**Five-wire steering servo for a small radio-controlled car**

**Who and why**
- Our customer builds low-priced RC cars and reopens our price every year.
- 100,000 a year, for new cars and as complete spares. A cheap product: cost comes first once the car steers well.

**Performance at 5 V**
- Stall torque 0.17 N m; everyday torque 0.05 N m; 500°/s unloaded.
- 90° each way. A control fault must not wreck the servo.
- Lost motion at the output: 2° at most.
- Withstands 11 N from the link on a 15 mm horn, and a 60 N thumb push as the horn goes on.

**The car (fixed)**
- Pocket 36 × 15.5 mm with a flat floor. The upright output axis is centred across it, 12 mm from the end wall where the lead leaves, through a slot 8 wide, open at the top.
- A strap holds the roof down behind the output.
- The servo saver sweeps from 28.5 mm above the floor. It fits a spline 5.8 mm over 25 straight teeth, 5.4 at the root, with its tip at 32.2 mm, and takes a 2 mm screw.
- The receiver holds the motor driver and closes the position loop. Its header is a five-way JST PH at 2 mm pitch: ways 1 and 2 drive the motor, either polarity, 0.8 A at most; ways 3 and 5 supply 3.3 V, 1 mA at most; way 4 reads a voltage that follows the output angle.
- Lead at least 110 mm outside the case.

**Conditions**
- Mass 20 g at most, lead included.
- Dust and splashes, no immersion; 0 to 40 °C.
- Stalls of up to a second against kerbs.
- Motor noise must not upset the receiver.

**Our shop**
- Moulding, toolroom, small turning and milling, gear cutting, soldering and assembly. Outside we buy stampings, die castings, sintered parts, springs, motors, electronics, fasteners and cable sets.

## Design

**A ratio with almost no room**

The pocket leaves about 15 mm of case width, so I look at the smallest cheap brushed motors. A flat can, 12 × 10 mm across and 12 long, gives 1.65 mN m and draws 0.7 A at stall, and runs at 14,000 rpm. The receiver allows 0.8 A.

500°/s is 83 rpm, so the ratio can't exceed 14,000 / 83 = 168. For torque, four spur meshes and their plain bearings should pass at least 62%, so I need 0.17 / (0.00165 × 0.62) = 166. I settle on 8:40, 11:48, 11:38 and 10:22, which multiply to 165.8.

Three stages would save a gear. But the last wheel has to fit between the side walls, and its teeth must be coarse. At stall they carry 0.17 N m / 6.05 mm = 28 N. With module 0.55, 4 mm of face and a form factor near 0.24, the ten-tooth pinion sees 28 / (4 × 0.55 × 0.24) = 53 MPa at the root. At module 0.3 it would see 97. So the last stage is 10:22, its wheel is 12.9 mm over the tips, and it gives only 2.2:1. The remaining 75:1 in two stages means 8.7:1 each, or about 70 teeth against 8. Even at module 0.25 that wheel is over 17 mm across, and the pocket is 15.5. Four stages it is.

**Folding the gears into 36 mm**

With a pin for each gear in one row, the centres add up to 3 × 7.2 + 8.8 = 30.4 mm. Half the motor and half the output wheel bring that to about 42 mm before any wall. So I fold the train onto two pins. The motor stands upright at the far end. Its pinion drives the first gear on a middle pin; that drives the second gear, on an outer pin directly above the motor; that drives the third gear, back on the middle pin. The third gear drives the output. Motor and output axes are then only 16 mm apart.

The price is stacking. The outer pin can't pass through the motor, so a hood over the motor pinion carries it, and the second gear hangs round that hood like a skirt. The third wheel lies on top and passes the output's hub with 0.16 mm to spare, which fixes the last centre distance at 8.8.

Materials alternate so that no acetal runs on acetal: brass motor pinion, plain nylon first gear, acetal second, 30% glass-filled nylon third, acetal output. The third gear needs the glass. Its 53 MPa rises to an estimated 80 or so in the root fillet, beyond unfilled acetal. A sintered metal gear would end that worry, but it adds mass and cost to a cheap servo, so I stay with plastic and grease the teeth. As drawn, the margin is thin.

At 100,000 a year all four plastic gears are injection moulded, the three on pins with three pin gates each so that they fill evenly and stay round. Plain nylon swells in room air, so the first wheel is moulded 0.5% small and conditioned before fitting. The motor pinion is turned and hobbed from brass, then pressed on the knurled shaft.

**Bearings and lost motion**

Ball bearings aren't worth their price here. The output runs on a 4 mm spigot of the deck and in a 5.86 mm bore of the top cover, which an inner collar lengthens from 1.6 to 3.1 mm. With 11 N on the horn 1.9 mm above the boss, and the tooth force added, the upper bearing takes about 22 N, under 3 MPa even on the side where the collar is open for the third wheel. The other gears turn on bought 1 mm ground pins.

What plain bearings cost is play: 0.06 mm at the output and 0.03 on the pins. With 0.05 mm of backlash in the last mesh, and upper pin seats 0.02 mm loose, I estimate 2.3° at the spline, and the brief allows 2. So the third gear's pinion teeth are 0.03 mm thicker and leave 0.02 mm there, which saves 0.03 / 6.05 = 0.005 rad, or 0.3°. The mesh before it keeps its 0.04 mm, since halving that would save only 0.1° and could bind. Three flats in each upper seat grip the pin, which saves another 0.2°. That leaves 1.8°, of which the teeth make about 0.4. Even that needs bores held to 0.01 mm, so their core pins are sized after the first shots.

**Reading the angle, ending the travel**

A magnet and Hall sensor wouldn't wear, but they need a small board. A 5 kilohm potentiometer uses the same three wires without one, and draws 3.3 V / 5 kΩ = 0.66 mA. It hangs under the deck, and its flatted shaft enters the output gear, where crush ribs take up the play.

Its 270° allow 135 each way, and the car uses 90. I put stops at 100: a tab on the output wheel meets two shoulders in the top cover. They also keep the tab out of the third wheel, which it would hit at about 130°.

**Three layers, two open sides**

Motor and potentiometer want to go in from below, gears from above. So the deck belongs to a middle case, open on both sides, with a cover on each. All three are moulded in 30% glass-filled nylon, which holds the pins and takes the screw threads. Walls are 1 to 1.4 mm, eased to 0.8 beside the output wheel. Four 1.4 × 22 screws from below clamp the stack, with 4.2 mm of thread in the top cover. They also let us reopen a servo that fails its end test; in the field it is replaced whole.

Low ribs on the end faces bring the length to 35.8 mm, so they locate the servo along the pocket and the drafted end walls don't have to. A raised pad on the roof gives the strap its landing and leaves more plastic over the outer pin's seat.

The five-core flat lead leaves through a soft sleeve in a notch, which the bottom cover closes and squeezes. Black and red run along the floor to the motor; white, yellow and brown rise to the potentiometer. A 100 nF capacitor sits across the motor's tags.

Assembly starts with the potentiometer, then the motor with pinion and capacitor, from below. The first gear comes down half a millimetre off its axis and slides under the hood's pin boss, so the pins are pressed in only after it. Second gear, output and third gear follow, then grease and the top cover, which is pressed onto the tips of both pins. The lead is soldered, the sleeve seated, the bottom cover closed and the screws driven. A peg holds the bottom cover about 2 mm open if it is turned end for end.

**Against the brief**

The model doesn't yet include the changes that this list requires before release: it has no fuse, and it still has the present motor, and the present plastics in the second and third gears.

- Pocket: met. 35.8 × 15.25 mm over ribs and draft in 36 × 15.5, output axis 12 mm from the end wall, 6.4 mm sleeve in the 8 mm slot.
- Saver: met. Boss top at 28.3 mm, under 28.5, spline tip at 32.2, pilot hole for the bought 2 × 6 mm screw.
- Stall torque: 0.17 N m by calculation, with nothing spare; to be tested. At 40 °C the winding resists 8% more, which leaves 0.16: missed, so before release we need a motor with more torque per ampere.
- Everyday torque: 0.05 N m asks about 30% of the motor's stall torque; its heating is to be tested.
- Speed: 14,000 rpm / 165.8 = 507°/s before drag; to be tested, since a slow motor would miss it. Drag of just 1.3% of the stall torque brings it under 500, so the new motor must also be faster.
- Travel: met, 90° each way. A full-speed run into a stop, and the stall that follows, are to be tested.
- Control fault: missed. As drawn, it can hold that stall until teeth or motor fail, so before release a resettable fuse must go into one motor core to end it. It must sit out a one-second stall at 40 °C yet trip at 0 °C, and its resistance costs torque and speed that we can't spare, so fuse, winding and ratio have to be worked out together.
- Lost motion: not shown. At nominal bores, 2.3 − 0.3 − 0.2 = 1.8° against 2, thanks to the thicker pinion teeth in the last mesh and the upper seats that grip the gear pins. Bores 0.01 mm wide at the output and third gear add 0.02 / 6.05 rad = 0.2°, which uses up the rest. Tighter bores would risk binding. Whether the teeth still run free at the closest centres, and the widest bores stay within 2°, is to be tested.
- Link load: bearings and spline carry it by calculation, the spline's core at 16 × 170 / (π × 5.4³) = 5.5 MPa of shear; teeth, cover and screws are to be tested.
- Thumb push: the spigot's end sees 60 N / 6.4 mm² = 9 MPa; the deck under it is to be tested.
- Receiver: PH plug and 0.66 mA against 1 are met. The motor's 0.7 A is a nominal figure; a cold motor draws more, so the 0.8 A limit is to be tested at 0 °C. Reversed at full speed it briefly draws nearly twice as much, so the customer must tell us whether the receiver limits that.
- Lead: met, about 130 mm against 110.
- Mass: estimated 18 g against 20; to be weighed.
- Dust and splashes: lips, sleeve and grease but no gasket; to be tested.
- One-second stalls: missed. The third gear's pinion teeth and the second gear's upper ones are the weak spots, and long or hot stalls will hurt them. Before release, both gears need stronger plastics, still unlike each other, chosen for their strength at 40 °C and tried for wear. The first gear's pinion, in plain nylon, has yet to be worked out. The stalls are then to be tested at 40 °C.
- Radio noise: to be tested.
- Cost: not costed.

design.py (build123d, millimetres) builds the pieces and their assembly, and ends with product, the parts list, where each made piece names the folder of its shop programs. Its other words: bodies: what moves as one, the first standing still; joins: how the copies of a body hold; joints: a tree, each at 0 in the pose drawn; stops: copies that meet at the end of a range; couples: gears, screws, belts and cables; cables: drawn only; order: each copy with the way it comes from, and how far; show: about six seconds of the product at work; part_of: the larger machine; yearly: how many are made in a year; spec: the ratings, loads, sizes and flows of such a product; drives: what moves each axis; tools: tool points with their payload. Part 1 of 2:

FILE: design.py
"""Five-wire steering servo for a radio-controlled car: motor, four spur stages and a potentiometer in a three-part case."""
import math
from collections import namedtuple

from build123d import *


# Case. Length and width hold at the upper seam; heights count from the underside of the bottom cover.
CASE_L, CASE_W, CORNER_R = 35, 15, 0.9
LOWER_SEAM, UPPER_SEAM, SEAM_BREAK = 1.6, 16, 0.1
DRAFT, STEEP_DRAFT, EDGE_R = 0.5, 5, 0.15
SCREW_INSET, RECESS_R, RECESS_H = 1.6, 1.4, 0.7
CASE_WALL, COVER_WALL, FLOOR, RIB_T, POST_R, ROOT_R = 1.4, 1, 1, 0.9, 1.6, 0.3
LIP_T, LIP_H, LIP_PLAY = 0.6, 0.8, 0.06  # the play is that of the top cover, which carries the upper bearings
KEY_X, KEY_Y, KEY_D, KEY_TOP = 12, -4.3, 1.4, 4.7
SLIP, END_PLAY, CLEAR, LEAD_IN = 0.15, 0.2, 0.2, 0.3  # play across a moulded seat, and along each shaft
CRUSH, CRUSH_R, CRUSH_RAMP, CRUSH_RAMP_ANGLE = 0.1, 0.35, 0.8, 8  # pointed ribs that yield to what they hold

# Outside of the top cover
SHOULDER_Z, LEDGE_Z, ROOF_Z = 24.4, 27.4, 27.7
KNEE_X, KNEE_Z, LEDGE_FROM, LEDGE_TO = -10, 26.5, -9.5, 9.3
ROOF_W, ROOF_FROM, ROOF_TO, ROOF_SLOPE = 13.2, -13.9, 13.3, 55
PAD_FROM, PAD_TO, PAD_H, PAD_RIM, PAD_DEPTH = -11.4, -3.1, 0.5, 0.6, 0.3
DIMPLE_X, DIMPLE_D, DIMPLE_FLOOR_D, DIMPLE_DEPTH = -5.8, 2.5, 1.5, 0.3
PIP_D, PIP_H = 0.9, 0.1
BOSS_D, BOSS_H, BOSS_R = 12, 0.6, 0.25
BOSS_CORING, COLLAR_D, COLLAR_Z, COLLAR_OPEN = 0.5, 7.8, 25.2, 2
END_RIB_Z, END_RIB_H, END_RIB_W, END_RIB_OUT, END_RIB_LAND, END_RIB_HOLLOW = 18.8, 2, 14, 0.4, 0.3, 0.15

# Output: the spline of the car's own servo saver, 5.8 mm over the teeth, held by a 2 mm screw
OUTPUT_X, SPLINE_D, SPLINE_TOP, SPLINE_ROUND = 6, 5.8, 32.2, 0.6
SPLINE_TEETH, SPLINE_ROOT_D, SPLINE_LAND = 25, 5.4, 0.1

# Gear train, 166 : 1. The pinion's shift is in modules; tips are diameters. The contact ratios are 1.27, 1.32, 1.27 and 1.20,
# and over 1.1 with all play taken up. In the last two stages the acetal teeth have the thicker roots
Stage = namedtuple("Stage", "module pinion wheel pressure_angle centres shift pinion_tip wheel_tip backlash")
OUTPUT_CENTRES, PIN_CENTRES, TIP_CLEARANCE = 8.8, 7.2, 0.25  # the clearance is in modules
STAGE_1 = Stage(0.3, 8, 40, 20, PIN_CENTRES, 0.5, 3.2, 12.3, 0.05)
STAGE_2 = Stage(0.25, 11, 48, 25, PIN_CENTRES, 0.3, 3.36, 11.96, 0.04)
STAGE_3 = Stage(0.3, 11, 38, 25, PIN_CENTRES, 0.4, 4.04, 11.44, 0.04)
STAGE_4 = Stage(0.55, 10, 22, 25, OUTPUT_CENTRES, 0, 6.66, 12.9, 0.05)
PINION_4_EXTRA = 0.03  # the last pinion's teeth are so much thicker, which leaves 0.02 of that backlash
NYLON_SWELL = 0.005  # the first wheel is moulded so much smaller, and swells to its size as it is conditioned

# Bearings. Bores and seats come off ground core pins, which are sized after the first shots and hold 0.01 either way
GEAR_PLAY, JOURNAL_PLAY, MOTOR_PLAY = 0.03, 0.06, 0.03  # on the diameter
PIN_D, PIN_GRIP, PIN_SLIP = 1, 0.04, 0.02  # three flats grip the pin in deck and cover; between them its seat is clear
MIDDLE_PIN_Z, MIDDLE_PIN_L, MIDDLE_BOSS_D, MIDDLE_MOUTH_D = 13, 14, 2.9, 1.9
OUTER_PIN_Z, OUTER_PIN_L, OUTER_BOSS_D, OUTER_MOUTH_D = 17.8, 9.5, 2.6, 1.5

# Deck and gears, from the bottom up. The gap between two gears is more than their end play can close
DECK_Z, DECK_T, GEAR_GAP, LIP_NOTCH_L = 15.5, 1, 0.25, 5.6
HOOD_D, HOOD_FRONT, HOOD_CEILING, HOOD_TOP = 5.4, 0.8, 17.1, 17.8
SPIGOT_D, SPIGOT_TOP, BRACE_H = 4, 20.9, 2.4
GEAR_1_Z, WHEEL_1_W, WHEEL_2_W, MESH_4_W, GEARS_TOP = 15.7, 0.8, 1.8, 4, 26.4
SKIRT_BORE, BELL_D, BELL_TOP, BELL_BORE, BELL_SEAT, HUB_2_D, HUB_2_TOP, THRUST_COLLAR_H = 5.8, 7.2, 19.2, 3, 19.9, 5.2, 21, 0.15
DISH_D, DISH_DEPTH, HUB_3_D, HUB_3_BORE, HUB_3_DEPTH = 7.6, 1.8, 5.4, 3.3, 1.3
OUTPUT_Z, GROOVE_D, GROOVE_W, WHEEL_4_ROOM = 18, 6.7, 1, 13.25
GATES, GATE_SINK, GATE_RECESS_D, GATE_CIRCLE_1, GATE_CIRCLE_2 = 3, 0.25, 1.4, 5, 8.3  # gate marks lie sunk, off the thrust faces
TAB_W, TAB_R, TAB_H = 2, 5, 2
TRAVEL, STOP_ANGLE = 90, 100  # the controller turns back before the tab reaches a stop
STOP_T, BUTTRESS_T, BUTTRESS_L, BUTTRESS_R = 1, 0.8, 1.2, 4.8

# Thread-forming pan head screws: (diameter, length, head diameter, head height)
CASE_SCREW = (1.4, 22, 2.5, 0.7)
HORN_SCREW = (2, 6, 3, 0.6)  # still grips two diameters through the saver's web, 1.5 thick with a hole of 2.1
HORN_SEAT_D, HORN_SEAT_DEPTH = 3.2, 0.3
HORN_PILOT_D, HORN_PILOT_DEPTH = 1.6, 7
SCREW_CLEAR_D, CASE_PILOT_D, CASE_PILOT_DEPTH, CASE_LEAD_DEPTH = 1.6, 1.2, 7.5, 2.5

# Motor with a flat-sided can, its brass pinion and its capacitor
MOTOR_D, MOTOR_FLATS, MOTOR_L, MOTOR_EDGE_R, MOTOR_CAP_L = 12, 10, 12, 0.5, 2
MOTOR_BUSH_D, MOTOR_BUSH_H, MOTOR_TAIL_D, MOTOR_TAIL_H = 4, 1, 4.6, 0.9
MOTOR_SHAFT_D, MOTOR_SHAFT_OUT, MOTOR_TAG_Y, MOTOR_TAG_H, MOTOR_WIRE_Z = 1, 2.3, 4, 1.5, 2
MOTOR_RIB_PITCH, MOTOR_GRIP, PARTITION_Z = 4, 3, 5
TAG_POCKET_W, TAG_POCKET_DEPTH, SPIKE_PITCH, SPIKE_D, SPIKE_TIP_D = 2.6, 0.4, 7.8, 1, 0.25
PINION_W, PINION_BORE, PINION_MOUTH, PINION_CHAMFER = 1.2, 0.95, 1.15, 0.1
CAPACITOR_D, CAPACITOR_T, CAPACITOR_REACH, CAPACITOR_PITCH, CAPACITOR_LEAD_D = 3.6, 1.3, 8.5, 1.8, 0.4
TAG_W, TAG_T = 1.2, 0.3
UNIT_PLAY = 0.04  # between the parts of a bought unit

# Potentiometer and the two hooks that hold it
POT_W, POT_H, POT_CORNER_R, POT_Z, POT_BUSH_D, POT_BUSH_H = 9.5, 4, 0.8, 11.3, 4, 1.2
POT_SHAFT_D, POT_FLAT, POT_SHAFT_IN, POT_SHAFT_TOP = 2, 1.5, 3, 23.8
POT_TAG_X, POT_TAG_PITCH, POT_TAG_H = 3, 2.5, 2.2
POT_RIB_PITCH, POT_GRIP, SOCKET_RIB_PITCH = 6, 1.8, 1
HOOK_W, HOOK_T, HOOK_LEAN, HOOK_BARB, HOOK_NOSE, HOOK_WINDOW = 3, 0.75, 0.06, 0.45, 1.3, 1.4

# Cable sleeve and five-core ribbon
SLEEVE_W, SLEEVE_H, SLEEVE_R, SLEEVE_OUT, SLEEVE_TIP_W, SLEEVE_TIP_H = 5.6, 3, 1, 5.2, 5.3, 2.1
SLEEVE_FLANGE, SLEEVE_FLANGE_T, SLEEVE_SQUEEZE = 0.4, 0.9, 0.6
CORE_D, CORE_COLOURS = 0.8, ("#1c1a1e", "#d9373f", "#ece6ee", "#f0b429", "#9a5a55")  # black, red, white, yellow, brown
# The ribbon's two coils from the sleeve to the plug: its black edge and its brown edge
COILS = [
    ((29.1, -0.1, 0.5), (29.2, -3.3, 0.9)), ((33.7, 0.9, 2.9), (34.5, -2.2, 3)), ((34.5, 1.7, 8.2), (35.8, -1.2, 8.4)),
    ((33, 1.3, 12.4), (34.7, -1.4, 12.9)), ((29.8, -0.1, 15.5), (31.6, -2.8, 16)), ((26.6, -1.8, 17.3), (28.2, -4.6, 17.5)),
    ((23.5, -3.7, 17.2), (24.9, -6.5, 17.8)), ((20.5, -5.4, 15.8), (21.8, -8.2, 16.6)), ((18.7, -6.8, 13.5), (19.7, -9.7, 14.4)),
    ((18.2, -7.9, 10.4), (19.1, -10.8, 11.3)), ((19.2, -8.5, 7), (20, -11.5, 7.8)), ((21.5, -8.7, 4), (22.1, -11.8, 4.7)),
    ((25.2, -8.6, 2.5), (25.1, -11.8, 2.4)), ((29.2, -9, 2.3), (28.6, -12.1, 1.8)), ((32.5, -10.1, 3.9), (31.8, -13.1, 3.1)),
    ((34.4, -11.7, 7.1), (33.8, -14.5, 5.8)), ((34.1, -13.5, 11.1), (33.7, -16.3, 9.6)), ((31.9, -15.4, 14.9), (31.7, -18.2, 13.4)),
    ((27.9, -16.7, 17.9), (27.9, -19.6, 16.5)), ((23.2, -17.5, 18.9), (23.4, -20.5, 18)), ((18.4, -17.5, 17.5), (18.4, -20.7, 17.4)),
    ((15.2, -17.3, 14.5), (14.7, -20.5, 14.7)), ((14.9, -17.5, 10.3), (13.6, -20.4, 10.4)), ((17, -18.4, 5.6), (15.5, -21.2, 5.4)),
    ((21.5, -20.2, 2.5), (19.9, -23, 1.8)), ((27.9, -22.8, 1.6), (25.5, -25.5, 0.5)),
]

PLUG_PITCH, PLUG_W, PLUG_T, PLUG_L, PLUG_OPENING, PLUG_ROW = 2, 10.6, 3.2, 6.85, 0.8, 0.5
PLUG_FLANGE, PLUG_FLANGE_L, PLUG_GUIDE, PLUG_GUIDE_PITCH = 0.6, 0.9, 0.7, 4
PLUG_PLACE = Location((30, -29.9, 3.75), (42, -2, 39))
CONTACT_W, CONTACT_T, CONTACT_L, CONTACT_BOX_L, CONTACT_WALL, CONTACT_Z = 1.3, 1.9, 5, 2.6, 0.2, 0.3

# Sizes that follow from those above
SLOPE = math.tan(math.radians(DRAFT))
FIT = SLIP / 2  # on each side
LOWER_GROWTH = (UPPER_SEAM - LOWER_SEAM) * SLOPE  # the draft widens the case toward its lower seam
SCREW_X, SCREW_Y = CASE_L / 2 - SCREW_INSET, CASE_W / 2 - SCREW_INSET
CEILING_Z, UNDER_DECK = ROOF_Z - COVER_WALL, DECK_Z - DECK_T
MIDDLE_X = OUTPUT_X - OUTPUT_CENTRES
MOTOR_X = MIDDLE_X - PIN_CENTRES  # the outer pin stands above the motor
GEAR_2_Z = GEAR_1_Z + WHEEL_1_W + GEAR_GAP
GEAR_3_Z = GEAR_2_Z + WHEEL_2_W + GEAR_GAP
GEAR_1_TOP, WHEEL_4_TOP = GEAR_3_Z - END_PLAY / 3, GEAR_3_Z + MESH_4_W
WHEEL_3_Z, WHEEL_4_W = WHEEL_4_TOP + GEAR_GAP, WHEEL_4_TOP - OUTPUT_Z
MIDDLE_SEAT_Z, OUTER_SEAT_Z = GEARS_TOP - HUB_3_DEPTH + END_PLAY / 3, GEARS_TOP + END_PLAY / 2
MIDDLE_FOOT_Z, OUTER_FOOT_Z = GEAR_1_Z - END_PLAY / 3, BELL_SEAT - END_PLAY / 2
GEAR_BORE = PIN_D + GEAR_PLAY
HOOK_FACE, HOOK_CATCH_Z = POT_W / 2 + FIT, POT_Z - POT_H - SLIP
CORES = len(CORE_COLOURS)
SLEEVE_X, LEAD_Z = CASE_L / 2 + LOWER_GROWTH, LOWER_SEAM + SLEEVE_H / 2
SLEEVE_REAR = -CASE_WALL - FIT - SLEEVE_FLANGE_T

UP = (Align.CENTER, Align.CENTER, Align.MIN)
DOWN = (Align.CENTER, Align.CENTER, Align.MAX)


def level(z):
    return Plane.XY.offset(z)


def screw_places():
    return GridLocations(2 * SCREW_X, 2 * SCREW_Y, 2, 2)


def boss(d, height, align=UP, mode=Mode.ADD):
    """A round boss or cored hole with draft, d across at its free end."""
    root, end = d / 2 + 2 * SLOPE * height, d / 2
    Cone(*((root, end) if align == UP else (end, root)), height, align=align, mode=mode)


def lead_in(d, align=UP, depth=LEAD_IN):
    """Chamfers the mouth of a hole of that diameter."""
    mouth, throat = (d + depth) / 2, d / 2 - FIT
    Cone(*((mouth, throat) if align == UP else (throat, mouth)), depth + 2 * FIT, align=align, mode=Mode.SUBTRACT)


def crush_rib(length):
    """A pointed rib with a ramp at its lower end. Its edge hangs from the origin, and its back lies toward +x."""
    with BuildPart() as rib:
        with BuildSketch():
            with Locations((CRUSH_R, 0)):
                RegularPolygon(CRUSH_R, 3, rotation=180)
        extrude(amount=-length)
        extrude(rib.faces().sort_by(Axis.Z)[0], CRUSH_RAMP, taper=CRUSH_RAMP_ANGLE)
    return rib.part


def circle_at(part, z, d):
    """The round edge at that height which comes nearest to that diameter."""
    rounds = [edge for edge in part.edges().filter_by_position(Axis.Z, z - FIT / 2, z + FIT / 2) if edge.is_closed]
    return min(rounds, key=lambda edge: abs(edge.length - math.pi * d))


def outline(grow=0.0):
    """The case seen from above."""
    with BuildSketch() as plan:
        RectangleRounded(CASE_L + 2 * grow, CASE_W + 2 * grow, CORNER_R + grow)
    return plan.sketch


def corner_patches(radius):
    """Four patches that reach from outside the case to that radius round each screw."""
    with BuildSketch() as plan:
        with GridLocations(2 * (SCREW_X + radius), 2 * (SCREW_Y + radius), 2, 2):
            RectangleRounded(4 * radius, 4 * radius, radius)
    return plan.sketch


def room(wall, inset=0.0):
    """The inside of a wall and of its four screw posts, seen from above."""
    x, y = CASE_L / 2 - wall - inset, CASE_W / 2 - wall - inset
    with BuildSketch() as plan:
        Rectangle(2 * x, 2 * y)
        add(corner_patches(POST_R + inset), mode=Mode.SUBTRACT)
        fillet([v for v in plan.vertices() if math.isclose(abs(v.X), x) or math.isclose(abs(v.Y), y)], EDGE_R)
    return plan.sketch


def drafted_room(wall, inset, bottom, top, draft=DRAFT):
    """The two sections of a room that narrows upward."""
    narrowing = (top - bottom) * math.tan(math.radians(draft))
    return [level(bottom) * room(wall, inset), level(top) * room(wall, inset + narrowing)]


def shoulder_profile(drop=0.0):
    """The side wall of the top cover: level under the boss, sloping down to both ends."""
    end = CASE_L / 2
    with BuildSketch(Plane.XZ) as side:
        Polygon((-end, DECK_Z), (end, DECK_Z), (end, SHOULDER_Z - drop), (LEDGE_TO, LEDGE_Z - drop),
                (LEDGE_FROM + drop, LEDGE_Z - drop), (KNEE_X + drop, KNEE_Z - drop), (-end, SHOULDER_Z - drop), align=None)
    return side.sketch


def roof_sections(inset=0.0):
    """Foot and top of the raised roof, or of the hollow under it."""
    foot_z, top_z = SHOULDER_Z - 2 * COVER_WALL, ROOF_Z - inset
    length = ROOF_TO - ROOF_FROM - 2 * inset * math.tan(math.radians(ROOF_SLOPE / 2))
    sections = []
    for z in (foot_z, top_z):
        with BuildSketch(level(z)) as section:
            with Locations(((ROOF_FROM + ROOF_TO) / 2, 0)):
                Rectangle(length + 2 * (top_z - z) / math.tan(math.radians(ROOF_SLOPE)), ROOF_W - 2 * inset + 4 * SLOPE * (top_z - z))
        sections.append(section.sketch)
    return sections


def make_top_cover():
    height = ROOF_Z - UPPER_SEAM
    with BuildPart() as roof:
        loft(roof_sections(), ruled=True)
        extrude(level(UPPER_SEAM) * outline(-COVER_WALL / 4), height, mode=Mode.INTERSECT)
    with BuildPart() as hollow:
        extrude(shoulder_profile(COVER_WALL), CASE_W / 2, both=True)
        loft(roof_sections(COVER_WALL), ruled=True)
        loft(drafted_room(COVER_WALL, 0, UPPER_SEAM, ROOF_Z), ruled=True, mode=Mode.INTERSECT)
    with BuildPart() as cover:
        # Walls, shoulders and raised roof
        extrude(level(UPPER_SEAM) * outline(), height, taper=DRAFT)
        chamfer(cover.edges().group_by(Axis.Z)[0], SEAM_BREAK)
        extrude(shoulder_profile(), CASE_W, both=True, mode=Mode.INTERSECT)
        brim = cover.edges().filter_by_position(Axis.Z, SHOULDER_Z, ROOF_Z)
        fillet([edge for edge in brim if abs(edge.center().Y) > ROOF_W / 2 or abs(edge.center().X) > ROOF_TO], EDGE_R)
        add(roof.part)

        # Rimmed pad with its dimple
        pad_x, pad_l = (PAD_FROM + PAD_TO) / 2, PAD_TO - PAD_FROM
        with BuildSketch(level(ROOF_Z)):
            with Locations((pad_x, 0)):
                Rectangle(pad_l, ROOF_W)
        extrude(amount=PAD_H, taper=2 * DRAFT)
        with BuildSketch(level(ROOF_Z + PAD_H)):
            with Locations((pad_x, 0)):
                Rectangle(pad_l - 2 * PAD_RIM, ROOF_W - 2 * PAD_RIM)
        extrude(amount=-PAD_DEPTH, taper=STEEP_DRAFT, mode=Mode.SUBTRACT)
        fillet(cover.edges().group_by(Axis.Z)[-1], EDGE_R)
        with Locations((DIMPLE_X, 0, ROOF_Z + PAD_H - PAD_DEPTH)):
            Cone(DIMPLE_FLOOR_D / 2, DIMPLE_D / 2, DIMPLE_DEPTH, align=DOWN, mode=Mode.SUBTRACT)
            with Locations((0, 0, -DIMPLE_DEPTH)):
                Cone(PIP_D / 2, PIP_D / 2 - PIP_H, PIP_H, align=UP)

        # Round boss, the upper bearing of the output
        with Locations((OUTPUT_X, 0, ROOF_Z)):
            boss(BOSS_D, BOSS_H)
        fillet(cover.edges().group_by(Axis.Z)[-1], BOSS_R)

        # End ribs, which locate the servo in the chassis
        inner, outer, top = CASE_L / 2 - COVER_WALL / 2, CASE_L / 2 + END_RIB_OUT, END_RIB_Z + END_RIB_H
        with BuildSketch(Plane.XZ):
            with BuildLine():
                Polyline((outer, END_RIB_Z + END_RIB_LAND), (outer, END_RIB_Z), (inner, END_RIB_Z), (inner, top), (outer, top), (outer, top - END_RIB_LAND))
                SagittaArc((outer, END_RIB_Z + END_RIB_LAND), (outer, top - END_RIB_LAND), END_RIB_HOLLOW)
            make_face()
            mirror(about=Plane.YZ)
        extrude(amount=END_RIB_W / 2, both=True)

        # Gear room, cored under the round boss to keep the wall even
        add(hollow.part, mode=Mode.SUBTRACT)
        with BuildSketch(Plane.XZ) as coring:
            with Locations((OUTPUT_X + (BOSS_D + SPLINE_D) / 4, CEILING_Z)):
                Trapezoid((BOSS_D - SPLINE_D) / 2 - COVER_WALL - CLEAR, BOSS_CORING, 60, align=(Align.CENTER, Align.MIN))
            fillet(coring.vertices().group_by(Axis.Y)[-1], ROOT_R)
        revolve(axis=Axis((OUTPUT_X, 0, 0), (0, 0, 1)), mode=Mode.SUBTRACT)

        # The side walls are eased for the output wheel, and the ledges for the third wheel
        with Locations((OUTPUT_X, 0, UPPER_SEAM)):
            Cone(WHEEL_4_ROOM / 2 + SLOPE * (WHEEL_3_Z - UPPER_SEAM), WHEEL_4_ROOM / 2, WHEEL_3_Z - UPPER_SEAM, align=UP, mode=Mode.SUBTRACT)
        with Locations((MIDDLE_X, 0, CEILING_Z)):
            Cylinder(STAGE_3.wheel_tip / 2 + GEAR_GAP, COVER_WALL, align=DOWN, mode=Mode.SUBTRACT)

        # A collar, open toward the third wheel, doubles the length of the upper bearing; its ends run into the stops
        with BuildSketch(level(COLLAR_Z)):
            with Locations((OUTPUT_X, 0)):
                Circle(COLLAR_D / 2)
                with Locations((-COLLAR_OPEN, 0)):
                    Rectangle(COLLAR_D, COLLAR_D, align=(Align.MAX, Align.CENTER), mode=Mode.SUBTRACT)
        extrude(amount=CEILING_Z + BOSS_H - COLLAR_Z, taper=-DRAFT)

        # Two buttressed stops for the output's tab; their lower ends also hold its wheel down
        stop_z, stop_r = WHEEL_4_TOP + END_PLAY / 2, SPLINE_D / 2 + LEAD_IN
        with BuildSketch(level(stop_z)):
            with Locations(Location((OUTPUT_X, 0), STOP_ANGLE)):
                with Locations((stop_r, (TAB_W + FIT) / 2)):
                    Rectangle((CASE_W - COVER_WALL / 2) / 2 - stop_r, STOP_T, align=Align.MIN)
                with Locations((BUTTRESS_R, (TAB_W + STOP_T) / 2)):
                    Rectangle(BUTTRESS_T, STOP_T / 2 + BUTTRESS_L, align=(Align.CENTER, Align.MIN))
            mirror(about=Plane.XZ)
        extrude(amount=CEILING_Z + BOSS_H - stop_z, taper=-DRAFT)

        # Upper seats of the gear pins, with funnel mouths and three flats that grip, as in the deck; the bosses hold the gears down
        for x, boss_d, mouth_d, mouth_z, pin_top in ((MIDDLE_X, MIDDLE_BOSS_D, MIDDLE_MOUTH_D, MIDDLE_SEAT_Z, MIDDLE_PIN_Z + MIDDLE_PIN_L),
                                                     (MOTOR_X, OUTER_BOSS_D, OUTER_MOUTH_D, OUTER_SEAT_Z, OUTER_PIN_Z + OUTER_PIN_L)):
            with Locations((x, 0, CEILING_Z)):
                boss(boss_d, CEILING_Z - mouth_z, DOWN)
            with BuildSketch(level(mouth_z)):
                with Locations((x, 0)):
                    Circle((PIN_D + PIN_SLIP) / 2)
                    RegularPolygon((PIN_D - PIN_GRIP) / 2, 3, major_radius=False, mode=Mode.INTERSECT)
            extrude(amount=pin_top + SLIP - mouth_z, mode=Mode.SUBTRACT)
            with Locations((x, 0, mouth_z)):
                Cone(mouth_d / 2, PIN_D / 4, mouth_d / 2 - PIN_D / 4, align=UP, mode=Mode.SUBTRACT)

        # Bore of the output
        with Locations((OUTPUT_X, 0, ROOF_Z + BOSS_H)):
            CounterSinkHole((SPLINE_D + JOURNAL_PLAY) / 2, SPLINE_D / 2 + EDGE_R, ROOF_Z + BOSS_H - COLLAR_Z, counter_sink_angle=90)
        with Locations((OUTPUT_X, 0, COLLAR_Z)):
            lead_in(SPLINE_D + JOURNAL_PLAY)

        # Pilot holes of the case screws
        with Locations(level(UPPER_SEAM)):
            with screw_places():
                Cylinder(CASE_PILOT_D / 2, CASE_PILOT_DEPTH, align=UP, mode=Mode.SUBTRACT)
                Cylinder(SCREW_CLEAR_D / 2, CASE_LEAD_DEPTH, align=UP, mode=Mode.SUBTRACT)
    return cover.part


def snap_hooks():
    """Two arms that hang from the deck and catch the back of the potentiometer."""
    tip_z, barb_x = HOOK_CATCH_Z - HOOK_NOSE, HOOK_FACE - HOOK_BARB
    with BuildPart() as hooks:
        with BuildSketch(Plane.XZ.shift_origin((OUTPUT_X, 0, 0))):
            Polygon((HOOK_FACE + HOOK_LEAN, UNDER_DECK), (HOOK_FACE, HOOK_CATCH_Z), (barb_x, HOOK_CATCH_Z), (barb_x, HOOK_CATCH_Z - LEAD_IN),
                    (HOOK_FACE + HOOK_T / 4, tip_z), (HOOK_FACE + HOOK_T, tip_z), (HOOK_FACE + HOOK_T + 2 * HOOK_LEAN, UNDER_DECK), align=None)
            mirror(about=Plane.YZ)
        extrude(amount=HOOK_W, both=True)
        with BuildSketch(level(UNDER_DECK)):
            Rectangle(CASE_L, HOOK_W)
        extrude(amount=tip_z - UNDER_DECK, taper=DRAFT, mode=Mode.INTERSECT)
    return hooks.part


def sleeve_notch():
    """The notch for the cable sleeve, open toward the bottom cover."""
    with BuildSketch(Plane.YZ.offset(SLEEVE_X)) as notch:
        with Locations((0, LOWER_SEAM)):
            RectangleRounded(SLEEVE_W, 2 * SLEEVE_H, SLEEVE_R)
    return notch.sketch


def make_middle_case():
    with BuildPart() as case:
        extrude(level(LOWER_SEAM) * outline(LOWER_GROWTH), UPPER_SEAM - LOWER_SEAM, taper=DRAFT)
        chamfer(case.edges().group_by(Axis.Z)[0] + case.edges().group_by(Axis.Z)[-1], SEAM_BREAK)

        # Lip that locates the top cover, the gear deck inside it, and the motor room under the deck
        loft(drafted_room(COVER_WALL, LIP_PLAY / 2, UPPER_SEAM, UPPER_SEAM + LIP_H, STEEP_DRAFT), ruled=True)
        extrude(level(DECK_Z) * room(COVER_WALL, FIT + LIP_T), UPPER_SEAM + LIP_H - DECK_Z, mode=Mode.SUBTRACT)
        loft(drafted_room(CASE_WALL - LOWER_GROWTH, 0, LOWER_SEAM, UNDER_DECK), ruled=True, mode=Mode.SUBTRACT)

        # The lip is notched for the first wheel and lowered under the second
        with Locations((MIDDLE_X, 0, DECK_Z)):
            Box(LIP_NOTCH_L, CASE_W - 2 * COVER_WALL, UPPER_SEAM + LIP_H - DECK_Z, align=UP, mode=Mode.SUBTRACT)
        with Locations((MIDDLE_X, 0, GEAR_2_Z - GEAR_GAP)):
            Box(CASE_L, CASE_W, LIP_H, align=(Align.MAX, Align.CENTER, Align.MIN), mode=Mode.SUBTRACT)

        # Motor pocket: a partition and two ribs take the can's torque, and four crush ribs grip its flats
        flat = MOTOR_FLATS / 2 + FIT
        rib_l = (CASE_L - CASE_WALL) / 2 + MOTOR_X - flat
        with BuildSketch(level(UNDER_DECK)):
            with Locations((MOTOR_X + flat + COVER_WALL / 2, 0)):
                Rectangle(COVER_WALL, CASE_W - CASE_WALL)
            with Locations((MOTOR_X - flat - rib_l / 2, 0)):
                with GridLocations(0, MOTOR_RIB_PITCH, 1, 2):
                    Rectangle(rib_l, COVER_WALL)
        extrude(amount=PARTITION_Z - UNDER_DECK, taper=DRAFT)
        with Locations((MOTOR_X, 0, UNDER_DECK)):
            with PolarLocations(MOTOR_FLATS / 2 - CRUSH, 2):
                with GridLocations(0, MOTOR_RIB_PITCH, 1, 2):
                    add(crush_rib(MOTOR_GRIP))

        # Hood over the motor pinion, open toward the first gear; it carries the outer pin
        with BuildSketch(level(DECK_Z)):
            with Locations((MOTOR_X, 0)):
                Circle(HOOD_D / 2)
                with Locations((HOOD_FRONT, 0)):
                    Rectangle(HOOD_D, HOOD_D, align=(Align.MIN, Align.CENTER), mode=Mode.SUBTRACT)
        extrude(amount=HOOD_TOP - DECK_Z, taper=DRAFT)
        with Locations((MOTOR_X, 0, UNDER_DECK)):
            Cylinder((MOTOR_BUSH_D + MOTOR_PLAY) / 2, HOOD_CEILING - UNDER_DECK, align=UP, mode=Mode.SUBTRACT)
            lead_in(MOTOR_BUSH_D + MOTOR_PLAY, depth=CLEAR)
        with Locations((MOTOR_X, 0, HOOD_CEILING)):
            boss(OUTER_BOSS_D, OUTER_FOOT_Z - HOOD_CEILING)

        # Boss of the middle pin, and the blind seats of both pins: three flats yield to the pressed pin, so the boss doesn't split
        with Locations((MIDDLE_X, 0, UNDER_DECK)):
            boss(MIDDLE_BOSS_D, UNDER_DECK - MIDDLE_PIN_Z + RIB_T, DOWN)
        with Locations((MIDDLE_X, 0, DECK_Z)):
            Cylinder(OUTER_BOSS_D / 2, MIDDLE_FOOT_Z - DECK_Z, align=UP)
        for x, floor_z, mouth_z in ((MIDDLE_X, MIDDLE_PIN_Z, MIDDLE_FOOT_Z), (MOTOR_X, OUTER_PIN_Z, OUTER_FOOT_Z)):
            with BuildSketch(level(floor_z)):
                with Locations((x, 0)):
                    Circle((PIN_D + PIN_SLIP) / 2)
                    RegularPolygon((PIN_D - PIN_GRIP) / 2, 3, major_radius=False, mode=Mode.INTERSECT)
            extrude(amount=mouth_z - floor_z, mode=Mode.SUBTRACT)
            with Locations((x, 0, mouth_z)):
                lead_in(PIN_D, DOWN)

        # Spigot on which the output gear turns, braced by two ribs
        with Locations((OUTPUT_X, 0, DECK_Z)):
            boss(SPIGOT_D, OUTPUT_Z - DECK_Z)
            Cylinder(SPIGOT_D / 2, SPIGOT_TOP - DECK_Z, align=UP)
        chamfer(case.edges().group_by(Axis.Z)[-1], CLEAR)
        fillet(circle_at(case, DECK_Z, SPIGOT_D), ROOT_R)
        reach = CASE_W / 2 - COVER_WALL - FIT - LIP_T / 2
        with BuildSketch(Plane.YZ.offset(OUTPUT_X)):
            Polygon((-reach, DECK_Z), (reach, DECK_Z), (reach, UPPER_SEAM), (0, DECK_Z + BRACE_H), (-reach, UPPER_SEAM), align=None)
        extrude(amount=RIB_T / 2, both=True)

        # Seat of the potentiometer: a collar for its bush, a way for its shaft, and four ribs whose crush ribs leave it no play
        with Locations((OUTPUT_X, 0, UNDER_DECK)):
            boss(POT_BUSH_D + 2 * RIB_T, UNDER_DECK - POT_Z, DOWN)
            boss(POT_SHAFT_D + CLEAR, SPIGOT_TOP - UNDER_DECK, mode=Mode.SUBTRACT)
        with Locations((OUTPUT_X, 0, POT_Z)):
            Cylinder((POT_BUSH_D + SLIP) / 2, UNDER_DECK - POT_Z, align=UP, mode=Mode.SUBTRACT)
            lead_in(POT_BUSH_D + SLIP)
        rib_l = (CASE_W - CASE_WALL - POT_W) / 2 - FIT
        with BuildSketch(level(UNDER_DECK)):
            with Locations((OUTPUT_X, 0)):
                with GridLocations(POT_RIB_PITCH, POT_W + SLIP + rib_l, 2, 2):
                    Rectangle(RIB_T, rib_l)
        extrude(amount=POT_Z - POT_H - UNDER_DECK, taper=DRAFT)
        with Locations((OUTPUT_X, 0, UNDER_DECK)):
            with PolarLocations(POT_W / 2 - CRUSH, 2, start_angle=90):
                with GridLocations(0, POT_RIB_PITCH, 1, 2):
                    add(crush_rib(UNDER_DECK - POT_Z + POT_GRIP))

        # Snap hooks, each with a window in the deck through which the mould forms its barb
        add(snap_hooks())
        with Locations((OUTPUT_X, 0, UNDER_DECK)):
            with GridLocations(2 * (HOOK_FACE + HOOK_LEAN) - HOOK_WINDOW, 0, 2, 1):
                Box(HOOK_WINDOW, HOOK_W + 2 * LEAD_IN, DECK_T, align=UP, mode=Mode.SUBTRACT)

        # Notch for the cable sleeve, and the holes of the case screws
        extrude(sleeve_notch(), -2 * CASE_WALL, mode=Mode.SUBTRACT)
        with Locations(level(LOWER_SEAM)):
            with screw_places():
                Cylinder(SCREW_CLEAR_D / 2, UPPER_SEAM - LOWER_SEAM, align=UP, mode=Mode.SUBTRACT)
    return case.part


def make_bottom_cover():
    wall, motor_z = CASE_WALL - LOWER_GROWTH, UNDER_DECK - MOTOR_L
    with BuildPart() as lid:
        extrude(level(LOWER_SEAM) * outline(LOWER_GROWTH), -LOWER_SEAM, taper=STEEP_DRAFT)
        chamfer(lid.edges().group_by(Axis.Z)[-1], SEAM_BREAK)
        fillet(lid.edges().group_by(Axis.Z)[0], EDGE_R)

        # Lip that enters the middle case, lowered under the motor and broken for the flange of the sleeve
        loft(drafted_room(wall, FIT, LOWER_SEAM, LOWER_SEAM + LIP_H, STEEP_DRAFT), ruled=True)
        extrude(level(FLOOR) * room(wall, FIT + LIP_T), LOWER_SEAM + LIP_H - FLOOR, mode=Mode.SUBTRACT)
        with Locations((MOTOR_X, 0, motor_z - 2 * CLEAR)):
            Box(MOTOR_D / 2, CASE_W, LIP_H, align=UP, mode=Mode.SUBTRACT)
        with Locations((CASE_L / 2 - wall, 0, FLOOR)):
            Box(2 * LIP_T, SLEEVE_W + 2 * SLEEVE_FLANGE + CLEAR, 2 * LIP_H, align=(Align.MAX, Align.CENTER, Align.MIN), mode=Mode.SUBTRACT)

        # Two spikes back the rim of the motor's cap, and crush if the motor is long; pockets clear its tags and their solder
        with Locations((MOTOR_X, 0, FLOOR)):
            with GridLocations(SPIKE_PITCH, 0, 2, 1):
                Cone(SPIKE_D / 2, SPIKE_TIP_D / 2, motor_z - FLOOR, align=UP)
        with BuildSketch(level(FLOOR)):
            with Locations((MOTOR_X, 0)):
                with GridLocations(0, 2 * MOTOR_TAG_Y, 1, 2):
                    RectangleRounded(TAG_POCKET_W, TAG_POCKET_W, 2 * ROOT_R)
        extrude(amount=-TAG_POCKET_DEPTH, taper=STEEP_DRAFT, mode=Mode.SUBTRACT)

        # Key peg: turned end for end, the cover stands 2 mm open on it
        with Locations((KEY_X, KEY_Y, FLOOR)):
            boss(KEY_D, KEY_TOP - FLOOR)
        chamfer(lid.edges().group_by(Axis.Z)[-1], CLEAR)

        # Corner recesses for the screw heads
        extrude(corner_patches(RECESS_R), RECESS_H, mode=Mode.SUBTRACT)
        with screw_places():
            Cylinder(SCREW_CLEAR_D / 2, LOWER_SEAM, align=UP, mode=Mode.SUBTRACT)
    return lid.part


def involute(angle):
    return math.tan(angle) - angle


def teeth(stage, count, shift, tip_d, mate_tip_d, turn):
    """Involute teeth whose flanks blend into one full arc at the root; one of them points along the angle turn."""
    module, alpha = stage.module, math.radians(stage.pressure_angle)
    base_r, tip_r = module * count / 2 * math.cos(alpha), tip_d / 2
    root_r = stage.centres - mate_tip_d / 2 - module * TIP_CLEARANCE
    half_at_base = (math.pi / 2 + 2 * shift * math.tan(alpha) - stage.backlash / module / 2) / count + involute(alpha)

    def pressure(r):
        return math.acos(min(base_r / r, 1))

    def half(r):
        return math.degrees(half_at_base - involute(pressure(r)))

    def arc_bottom(r):
        """The lowest radius of the arc that is tangent to both flanks of a gap at r."""
        gap = math.pi / count - math.radians(half(r))
        return r * (math.cos(gap) - math.sin(gap) * math.tan(math.pi / 4 - (gap + pressure(r)) / 2))

    def point(r, angle):
        return Vector(r, 0).rotate(Axis.Z, angle)

    foot_r = root_r
    for halving in range(1, 25):
        foot_r += math.copysign(module / 2 ** halving, root_r - arc_bottom(foot_r))
    start_r = max(base_r, foot_r)
    radii = [start_r + (tip_r - start_r) * (k / 4) ** 1.5 for k in range(5)]
    pitch = 360 / count
    with BuildSketch() as plan:
        with BuildLine():
            for middle in (turn + k * pitch for k in range(count)):
                for side in (-1, 1):
                    Spline([point(r, middle + side * half(r)) for r in radii])
                    if foot_r < base_r:
                        Line(point(foot_r, middle + side * half(base_r)), point(base_r, middle + side * half(base_r)))
                ThreePointArc(point(tip_r, middle - half(tip_r)), point(tip_r, middle), point(tip_r, middle + half(tip_r)))
                ThreePointArc(point(foot_r, middle + half(start_r)), point(root_r, middle + pitch / 2), point(foot_r, middle + pitch - half(start_r)))
        make_face()
    return plan.sketch


def pinion_teeth(stage, toward):
    """A stage's pinion, with a tooth toward its wheel."""
    return teeth(stage, stage.pinion, stage.shift, stage.pinion_tip, stage.wheel_tip, toward)


def wheel_teeth(stage, toward):
    """A stage's wheel, shifted to suit the centre distance, with a gap toward its pinion."""
    alpha, mean_count = math.radians(stage.pressure_angle), (stage.pinion + stage.wheel) / 2
    working_angle = math.acos(stage.module * mean_count * math.cos(alpha) / stage.centres)
    shift = (involute(working_angle) - involute(alpha)) * mean_count / math.tan(alpha) - stage.shift
    return teeth(stage, stage.wheel, shift, stage.wheel_tip, stage.pinion_tip, toward + 180 / stage.wheel)


def gate_recesses(circle_d):
    """Sinks the gate marks into the underside of a wheel."""
    with PolarLocations(circle_d / 2, GATES):
        Cone(GATE_RECESS_D / 2 + GATE_SINK / 2, GATE_RECESS_D / 2, GATE_SINK, align=UP, mode=Mode.SUBTRACT)


def ratio(stage):
    return stage.wheel / stage.pinion


def make_motor_pinion():
    with BuildPart() as pinion:
        extrude(pinion_teeth(STAGE_1, 0), PINION_W)
        with BuildSketch(Plane.XZ) as blank:
            Rectangle(STAGE_1.pinion_tip / 2, PINION_W, align=Align.MIN)
            chamfer(blank.vertices().group_by(Axis.X)[-1], PINION_CHAMFER)
        revolve(axis=Axis.Z, mode=Mode.INTERSECT)
        with Locations(-Plane.XY):
            CounterSinkHole(PINION_BORE / 2, PINION_MOUTH / 2, counter_sink_angle=90)
    return pinion.part


def make_first_gear():
    """The rim under its pinion is 1.2 times as thick as the teeth are deep."""
    with BuildPart() as gear:
        extrude(wheel_teeth(STAGE_1, 180).scale(1 - NYLON_SWELL), WHEEL_1_W)
        extrude(pinion_teeth(STAGE_2, 180), GEAR_1_TOP - GEAR_1_Z)
        with Locations((0, 0, GEAR_1_TOP - GEAR_1_Z)):
            CounterSinkHole(GEAR_BORE / 2, (GEAR_BORE + CLEAR) / 2, counter_sink_angle=60)
        gate_recesses(GATE_CIRCLE_1)
    return gear.part


def make_second_gear():
    """Its wheel hangs round the hood like a skirt, and its bell-shaped hub covers the boss of the outer pin. A shank shrouds the
    pinion's lower end, and a thrust collar keeps the upper one off the cover."""
    skirt_h, bell_h, hub_h, shank_h = (z - GEAR_2_Z for z in (HOOD_TOP + GEAR_GAP, BELL_TOP, HUB_2_TOP, WHEEL_3_Z - GEAR_GAP))
    seat_z, top = BELL_SEAT - GEAR_2_Z, GEARS_TOP - GEAR_2_Z
    with BuildPart() as gear:
        extrude(wheel_teeth(STAGE_2, 0), WHEEL_2_W)
        boss(BELL_D, bell_h)
        boss(HUB_2_D, hub_h)
        fillet([circle_at(gear, WHEEL_2_W, BELL_D), circle_at(gear, bell_h, BELL_D), circle_at(gear, bell_h, HUB_2_D), circle_at(gear, hub_h, HUB_2_D)], ROOT_R)
        boss(STAGE_3.pinion_tip + CLEAR, shank_h)
        extrude(level(shank_h) * pinion_teeth(STAGE_3, 0), top - THRUST_COLLAR_H - shank_h)
        Cylinder(OUTER_BOSS_D / 2, top, align=UP)
        boss(SKIRT_BORE, skirt_h, mode=Mode.SUBTRACT)
        fillet(circle_at(gear, skirt_h, SKIRT_BORE), ROOT_R)
        boss(BELL_BORE, seat_z, mode=Mode.SUBTRACT)
        Hole(GEAR_BORE / 2)
        with Locations((0, 0, seat_z)):
            lead_in(GEAR_BORE)
        gate_recesses(GATE_CIRCLE_2)
    return gear.part


def make_third_gear():
    """Its wheel lies on top, and its pinion hangs down into the output gear. A sunk hub in the dished wheel takes the gates."""
    top = GEARS_TOP - GEAR_3_Z
    with BuildPart() as gear:
        thicker = STAGE_4._replace(backlash=STAGE_4.backlash - 2 * PINION_4_EXTRA)  # each gear of a pair takes half the backlash
        extrude(pinion_teeth(thicker, 0), WHEEL_3_Z - GEAR_3_Z)
        extrude(level(WHEEL_3_Z - GEAR_3_Z) * wheel_teeth(STAGE_3, 180), GEARS_TOP - WHEEL_3_Z)
        with Locations((0, 0, top)):
            boss(DISH_D, DISH_DEPTH, DOWN, Mode.SUBTRACT)
        with Locations((0, 0, top - DISH_DEPTH)):
            boss(HUB_3_D, DISH_DEPTH - GATE_SINK)
        fillet([circle_at(gear, top - DISH_DEPTH, d) for d in (DISH_D, HUB_3_D)], ROOT_R)
        with Locations((0, 0, top)):
            boss(HUB_3_BORE, HUB_3_DEPTH, DOWN, Mode.SUBTRACT)
        Hole(GEAR_BORE / 2)
        lead_in(GEAR_BORE)
    return gear.part


def flatted_shaft(play=0.0):
    """Section of the potentiometer's shaft where it enters the output gear."""
    with BuildSketch() as section:
        Circle((POT_SHAFT_D + play) / 2)
        with Locations((POT_FLAT - (POT_SHAFT_D - play) / 2, 0)):
            Rectangle(POT_SHAFT_D, POT_SHAFT_D, align=(Align.MIN, Align.CENTER), mode=Mode.SUBTRACT)
    return section.sketch


def make_output_gear():
    spline_z, top = ROOF_Z + BOSS_H - OUTPUT_Z, SPLINE_TOP - OUTPUT_Z
    seat_z, socket_z = SPIGOT_TOP + END_PLAY / 2 - OUTPUT_Z, POT_SHAFT_TOP + END_PLAY - OUTPUT_Z
    with BuildPart() as gear:
        # Journal and spline
        Cylinder(SPLINE_D / 2, top, align=UP)
        fillet(gear.edges().group_by(Axis.Z)[-1], SPLINE_ROUND)
        gap = SPLINE_D - SPLINE_ROOT_D
        with BuildSketch(level(spline_z)):
            with PolarLocations(SPLINE_ROOT_D / 2, SPLINE_TEETH):
                Polygon((0, -SPLINE_LAND / 2), (gap * 0.75, -gap), (gap * 0.75, gap), (0, SPLINE_LAND / 2), align=None)
        extrude(amount=top - spline_z, mode=Mode.SUBTRACT)

        # Wheel, hub and stop tab; the wheel is cored from below
        extrude(wheel_teeth(STAGE_4, 180), WHEEL_4_W)
        with Locations((0, 0, WHEEL_4_W)):
            Cone(SPLINE_D / 2 + SLOPE * (COLLAR_Z - WHEEL_4_TOP), SPLINE_D / 2, COLLAR_Z - WHEEL_4_TOP, align=UP)
            Box(TAB_R, TAB_W, TAB_H, align=(Align.MIN, Align.CENTER, Align.MIN))
        with BuildSketch(Plane.XZ) as groove:
            with Locations((GROOVE_D / 2, 0)):
                Trapezoid(GROOVE_W, seat_z, 90 - 2 * DRAFT, align=(Align.CENTER, Align.MIN))
            fillet(groove.vertices().group_by(Axis.Y)[-1], ROOT_R)
        revolve(axis=Axis.Z, mode=Mode.SUBTRACT)

        # Bearing bore on the deck's spigot
        Cylinder((SPIGOT_D + JOURNAL_PLAY) / 2, seat_z, align=UP, mode=Mode.SUBTRACT)
        lead_in(SPIGOT_D + JOURNAL_PLAY)

        # Keyed socket for the potentiometer: two crush ribs on the flat and one behind it leave no lost motion
        extrude(level(seat_z) * flatted_shaft(SLIP), socket_z - seat_z, mode=Mode.SUBTRACT)
        with Locations((POT_FLAT - POT_SHAFT_D / 2 - CRUSH, 0, socket_z)):
            with GridLocations(0, SOCKET_RIB_PITCH, 1, 2):
                add(crush_rib(POT_GRIP))
        with Locations(Location((CRUSH - POT_SHAFT_D / 2, 0, socket_z), (0, 0, 180))):
            add(crush_rib(POT_GRIP))

        # Seat and pilot hole of the horn screw
        with Locations((0, 0, top)):
            CounterBoreHole(HORN_PILOT_D / 2, HORN_SEAT_D / 2, HORN_SEAT_DEPTH, HORN_PILOT_DEPTH)
    return gear.part


def ribbon_slot():
    with BuildSketch(Plane.YZ) as slot:
        SlotOverall(CORES * CORE_D + FIT, CORE_D + FIT)
    return slot.sketch


def make_cable_sleeve():
    """Along x from the outer face of the case wall."""
    with BuildPart() as sleeve:
        with BuildSketch(Plane.YZ.offset(SLEEVE_FLANGE_T)):
            RectangleRounded(SLEEVE_W, SLEEVE_H, SLEEVE_R)
        with BuildSketch(Plane.YZ.offset(SLEEVE_OUT)):
            RectangleRounded(SLEEVE_TIP_W, SLEEVE_TIP_H, SLEEVE_R)
        loft(ruled=True)

        # A flange on each side of the wall; between them the closed case squeezes the neck by a fifth, onto the ribbon
        with BuildSketch(Plane.YZ, Plane.YZ.offset(SLEEVE_REAR)):
            RectangleRounded(SLEEVE_W + 2 * SLEEVE_FLANGE, SLEEVE_H + 2 * SLEEVE_FLANGE, SLEEVE_R)
        extrude(amount=SLEEVE_FLANGE_T)
        with BuildSketch(Plane.YZ) as neck:
            Rectangle(SLEEVE_W + SLEEVE_SQUEEZE / 2, SLEEVE_H + SLEEVE_SQUEEZE)
            fillet(neck.vertices().group_by(Axis.Y)[-1], SLEEVE_R)
            fillet(neck.vertices().group_by(Axis.Y)[0], SLEEVE_R / 2)
        extrude(amount=SLEEVE_REAR)
        extrude(ribbon_slot(), SLEEVE_OUT, both=True, mode=Mode.SUBTRACT)
    return sleeve.part


def make_plug_housing():
    """The wires enter at z = 0; the mating face is on top."""
    with BuildPart() as housing:
        Box(PLUG_W, PLUG_T, PLUG_L, align=UP)
        chamfer(housing.edges().group_by(Axis.Z)[-1], CLEAR)
        with Locations((0, -PLUG_FLANGE / 2)):
            Box(PLUG_W + 2 * PLUG_FLANGE, PLUG_T + PLUG_FLANGE, PLUG_FLANGE_L, align=UP)

        # Two guides key it in its header
        root, crest = PLUG_T / 2 - CLEAR, PLUG_T / 2 + PLUG_GUIDE
        with BuildSketch(*(Plane.YZ.offset(side * PLUG_GUIDE_PITCH / 2) for side in (-1, 1))):
            Polygon((root, 0), (crest, 0), (crest, PLUG_L - PLUG_GUIDE), (root, PLUG_L - CLEAR), align=None)
        extrude(amount=PLUG_GUIDE / 2, both=True)

        # Contact chambers, pin openings and latch windows
        with GridLocations(PLUG_PITCH, 0, CORES, 1):
            Box(CONTACT_W + 2 * UNIT_PLAY, CONTACT_T + 2 * UNIT_PLAY, CONTACT_Z + CONTACT_L + UNIT_PLAY, align=UP, mode=Mode.SUBTRACT)
            with Locations((0, PLUG_ROW, PLUG_L)):
                Box(PLUG_OPENING, PLUG_OPENING, 2 * PLUG_OPENING, align=DOWN, mode=Mode.SUBTRACT)
            with Locations((0, -PLUG_T / 2, PLUG_L / 2)):
                Box(CONTACT_W - LEAD_IN, PLUG_T / 2, PLUG_L / 4, mode=Mode.SUBTRACT)

        # A notch in each end
        with Locations((0, -PLUG_T / 2, PLUG_L / 2)):
            with GridLocations(PLUG_W, 0, 2, 1):
                Box(PLUG_OPENING, 2 * PLUG_OPENING, PLUG_L / 3, mode=Mode.SUBTRACT)
    return housing.part


def make_plug_contact():
    """A crimp barrel for the core, and a box for the header's pin."""
    barrel_l = CONTACT_L - CONTACT_BOX_L
    with BuildPart() as contact:
        Cylinder(CORE_D / 2 + CONTACT_WALL, barrel_l, align=UP)
        Cylinder(CORE_D / 2, barrel_l - CONTACT_WALL, align=UP, mode=Mode.SUBTRACT)
        with Locations((0, 0, barrel_l)):
            Box(CONTACT_W, CONTACT_T, CONTACT_BOX_L, align=UP)
        with Locations((0, 0, CONTACT_L)):
            Box(CONTACT_W - 2 * CONTACT_WALL, CONTACT_T - 2 * CONTACT_WALL, CONTACT_BOX_L - CONTACT_WALL, align=DOWN, mode=Mode.SUBTRACT)
    return contact.part


def make_motor():
    """Can and brush cap, with the front face at z = 0."""
    with BuildPart() as motor:
        for inset, length in ((0, MOTOR_L - MOTOR_CAP_L), (SEAM_BREAK, MOTOR_L)):
            with BuildSketch():
                Circle(MOTOR_D / 2 - inset)
                Rectangle(MOTOR_FLATS - 2 * inset, MOTOR_D, mode=Mode.INTERSECT)
            extrude(amount=-length)
        fillet(motor.edges().group_by(Axis.Z)[-1], MOTOR_EDGE_R)
        Cylinder(MOTOR_BUSH_D / 2, MOTOR_BUSH_H, align=UP)
        with Locations((0, 0, -MOTOR_L)):
            Cylinder(MOTOR_TAIL_D / 2, MOTOR_TAIL_H, align=DOWN)
            with GridLocations(0, 2 * MOTOR_TAG_Y, 1, 2):
                Box(TAG_W, TAG_T, MOTOR_TAG_H, align=DOWN)
            Cylinder((MOTOR_SHAFT_D + UNIT_PLAY) / 2, MOTOR_L + MOTOR_BUSH_H, align=UP, mode=Mode.SUBTRACT)
    return motor.part


def make_motor_shaft():
    # Drawn plain at the crests of the straight knurl that carries the pinion
    with BuildPart() as shaft:
        with Locations((0, 0, MOTOR_SHAFT_OUT)):
            Cylinder(MOTOR_SHAFT_D / 2, MOTOR_SHAFT_OUT + MOTOR_L - UNIT_PLAY, align=DOWN)
        chamfer(shaft.edges().filter_by(GeomType.CIRCLE), MOTOR_SHAFT_D / 10)
    return shaft.part

def make_capacitor():
    """A ceramic disc; its leads reach along -x to the inner faces of the motor's tags."""
    spread = MOTOR_TAG_Y - (TAG_T + CAPACITOR_LEAD_D) / 2
    with BuildPart() as capacitor:
        with Locations((CAPACITOR_REACH, 0, 0)):
            Cylinder(CAPACITOR_D / 2, CAPACITOR_T)
        fillet(capacitor.edges().filter_by(GeomType.CIRCLE), CAPACITOR_T * 0.4)
        for side in (-1, 1):
            at_tag, at_disc = side * spread, side * CAPACITOR_PITCH / 2
            with BuildLine() as lead:
                FilletPolyline((-TAG_W / 2, at_tag), (CAPACITOR_REACH * 0.4, at_tag), (CAPACITOR_REACH * 0.7, at_disc), (CAPACITOR_REACH, at_disc),
                               radius=2 * CAPACITOR_LEAD_D)
            with BuildSketch(Plane(origin=(-TAG_W / 2, at_tag, 0), z_dir=(1, 0, 0))):
                Circle(CAPACITOR_LEAD_D / 2)
            sweep(path=lead.line)
    return capacitor.part


def make_potentiometer():
    """The body, with its mounting face at z = 0."""
    with BuildPart() as pot:
        with BuildSketch():
            RectangleRounded(POT_W, POT_W, POT_CORNER_R)
        extrude(amount=-POT_H)
        chamfer(pot.edges().group_by(Axis.Z)[-1], LEAD_IN)
        Cylinder(POT_BUSH_D / 2, POT_BUSH_H, align=UP)
        with Locations((POT_TAG_X, 0, -POT_H)):
            with GridLocations(0, POT_TAG_PITCH, 1, 3):
                Box(TAG_T, TAG_W, POT_TAG_H, align=DOWN)
        with Locations((0, 0, POT_BUSH_H)):
            Hole((POT_SHAFT_D + UNIT_PLAY) / 2, POT_BUSH_H + POT_SHAFT_IN + UNIT_PLAY)
    return pot.part


def make_potentiometer_shaft():
    with BuildPart() as shaft:
        with Locations((0, 0, -POT_SHAFT_IN)):
            Cylinder(POT_SHAFT_D / 2, POT_SHAFT_IN + SPIGOT_TOP - CLEAR - POT_Z, align=UP)
        extrude(flatted_shaft(), POT_SHAFT_TOP - POT_Z)
        chamfer(shaft.edges().group_by(Axis.Z)[-1], LEAD_IN)
    return shaft.part


def gear_pin(length):
    with BuildPart() as pin:
        Cylinder(PIN_D / 2, length, align=UP)
        chamfer(pin.edges().filter_by(GeomType.CIRCLE), PIN_D / 10)
    return pin.part


def make_middle_pin():
    return gear_pin(MIDDLE_PIN_L)


def make_outer_pin():
    return gear_pin(OUTER_PIN_L)


def pan_screw(d, length, head_d, head_h):
    with BuildPart() as screw:
        Cylinder(head_d / 2, head_h, align=UP)
        fillet(screw.edges().group_by(Axis.Z)[-1], head_h / 2)
        Cylinder(d / 2, length, align=DOWN)
        chamfer(screw.edges().group_by(Axis.Z)[0], d / 5)
        with BuildSketch(Plane.XZ, Plane.YZ):
            Polygon((-0.3 * head_d, head_h), (-0.1 * head_d, 0.2 * head_h), (0.1 * head_d, 0.2 * head_h), (0.3 * head_d, head_h), align=None)
        extrude(amount=d / 8, both=True, mode=Mode.SUBTRACT)
    return screw.part


def make_case_screw():
    return pan_screw(*CASE_SCREW)


def make_horn_screw():
    return pan_screw(*HORN_SCREW)


def contact_place(core):
    return PLUG_PLACE * Location(((CORES // 2 - core) * PLUG_PITCH, 0, CONTACT_Z))


def core_route(core):
    """One core, as points and headings: from its solder tag, through the sleeve and the coils, into its contact."""
    y, along, stand_off = (CORES // 2 - core) * CORE_D, Vector(1, 0, 0), (TAG_T + CORE_D) / 2
    if core < 2:  # black and red run along the floor from the motor
        tag_y = (MOTOR_TAG_Y + stand_off) * (1 if core == 0 else -1)
        inside = [(Vector(*at, MOTOR_WIRE_Z), along) for at in ((MOTOR_X, tag_y), (MIDDLE_X, tag_y), (OUTPUT_X + POT_W / 2 - LEAD_IN, y))]
    else:  # white, yellow and brown come down from the potentiometer
        tag = Vector(OUTPUT_X + POT_TAG_X + stand_off, (3 - core) * POT_TAG_PITCH, POT_Z - POT_H - POT_TAG_H / 3)
        inside = [(tag, (Vector(tag.X + POT_TAG_H / 2, y, LEAD_Z) - tag).normalized())]
    sleeve = [(Vector(SLEEVE_X + x, y, LEAD_Z), along) for x in (SLEEVE_REAR, SLEEVE_OUT)]
    mouth, barrel = ((contact_place(core) * Location((0, 0, z))).position for z in (-CONTACT_Z, CONTACT_L - CONTACT_BOX_L - CONTACT_WALL))
    chain = [sleeve[-1][0], *(Vector(black) + (Vector(brown) - Vector(black)) * (core / (CORES - 1)) for black, brown in COILS), mouth]
    coils = [(here, (after - before).normalized()) for before, here, after in zip(chain, chain[1:], chain[2:])]
    into_plug = (barrel - mouth).normalized()
    return [*inside, *sleeve, *coils, (mouth, into_plug), (barrel, into_plug)]


if __name__ == "__main__":
    case_screw, contact = make_case_screw(), make_plug_contact()
    assembly = Compound(children=[
        Location((0, 0, 0)) * make_middle_case(),  # Middle case-1
        Location((0, 0, 0)) * make_top_cover(),  # Top cover-1
        Location((0, 0, 0)) * make_bottom_cover(),  # Bottom cover-1
        *[Location((x, y, RECESS_H), (180, 0, 0)) * case_screw for x in (-SCREW_X, SCREW_X) for y in (-SCREW_Y, SCREW_Y)],  # Case screw
        Location((MOTOR_X, 0, UNDER_DECK)) * make_motor(),  # Motor-1
        Location((MOTOR_X, 0, UNDER_DECK)) * make_motor_shaft(),  # Motor shaft-1
        Location((MOTOR_X, 0, UNDER_DECK + MOTOR_SHAFT_OUT - PINION_W)) * make_motor_pinion(),  # Motor pinion-1
        Location((MOTOR_X, 0, MOTOR_WIRE_Z)) * make_capacitor(),  # Capacitor-1
        Location((MIDDLE_X, 0, MIDDLE_PIN_Z)) * make_middle_pin(),  # Middle pin-1
        Location((MOTOR_X, 0, OUTER_PIN_Z)) * make_outer_pin(),  # Outer pin-1
        Location((MIDDLE_X, 0, GEAR_1_Z)) * make_first_gear(),  # First gear-1
        Location((MOTOR_X, 0, GEAR_2_Z)) * make_second_gear(),  # Second gear-1
        Location((MIDDLE_X, 0, GEAR_3_Z)) * make_third_gear(),  # Third gear-1
        Location((OUTPUT_X, 0, OUTPUT_Z)) * make_output_gear(),  # Output gear-1
        Location((OUTPUT_X, 0, SPLINE_TOP - HORN_SEAT_DEPTH)) * make_horn_screw(),  # Horn screw-1
        Location((OUTPUT_X, 0, POT_Z)) * make_potentiometer(),  # Potentiometer-1
        Location((OUTPUT_X, 0, POT_Z)) * make_potentiometer_shaft(),  # Potentiometer shaft-1
        Location((SLEEVE_X, 0, LEAD_Z)) * make_cable_sleeve(),  # Cable sleeve-1
        PLUG_PLACE * make_plug_housing(),  # Plug housing-1
        *[contact_place(core) * contact for core in range(CORES)],  # Plug contact
    ])

CASE_FINISH, GEAR_FINISH = "#36323b plastic", "#efeeea plastic"
MOTOR = "brushed DC motor N10, flat can 12 x 10 x 12, knurled 1 mm shaft, 5 V, 14000 rpm, 1.65 mN m and 0.7 A at stall"
POTENTIOMETER = "servo potentiometer 9.5 mm, 5 k linear, 270 degrees, flatted 2 mm shaft"
PLUG = "JST PHR-5 plug, five ways at 2 mm pitch, with crimp contacts, 2 A"
STALL_TORQUE = 0.17


def cutting_thread(screw, pitch):
    return [{"male": True, "d": screw[0], "pitch": -pitch, "from": [0, 0, 0], "to": [0, 0, -screw[1]]}]


def spindle(name, x, z):
    return {"name": name, "type": "hinge", "on": "case", "moves": name, "at": [x, 0, z], "axis": [0, 0, 1]}


product = {
    "name": "Five-wire RC steering servo",
    "yearly": 100000,
    "part_of": "radio-controlled car",
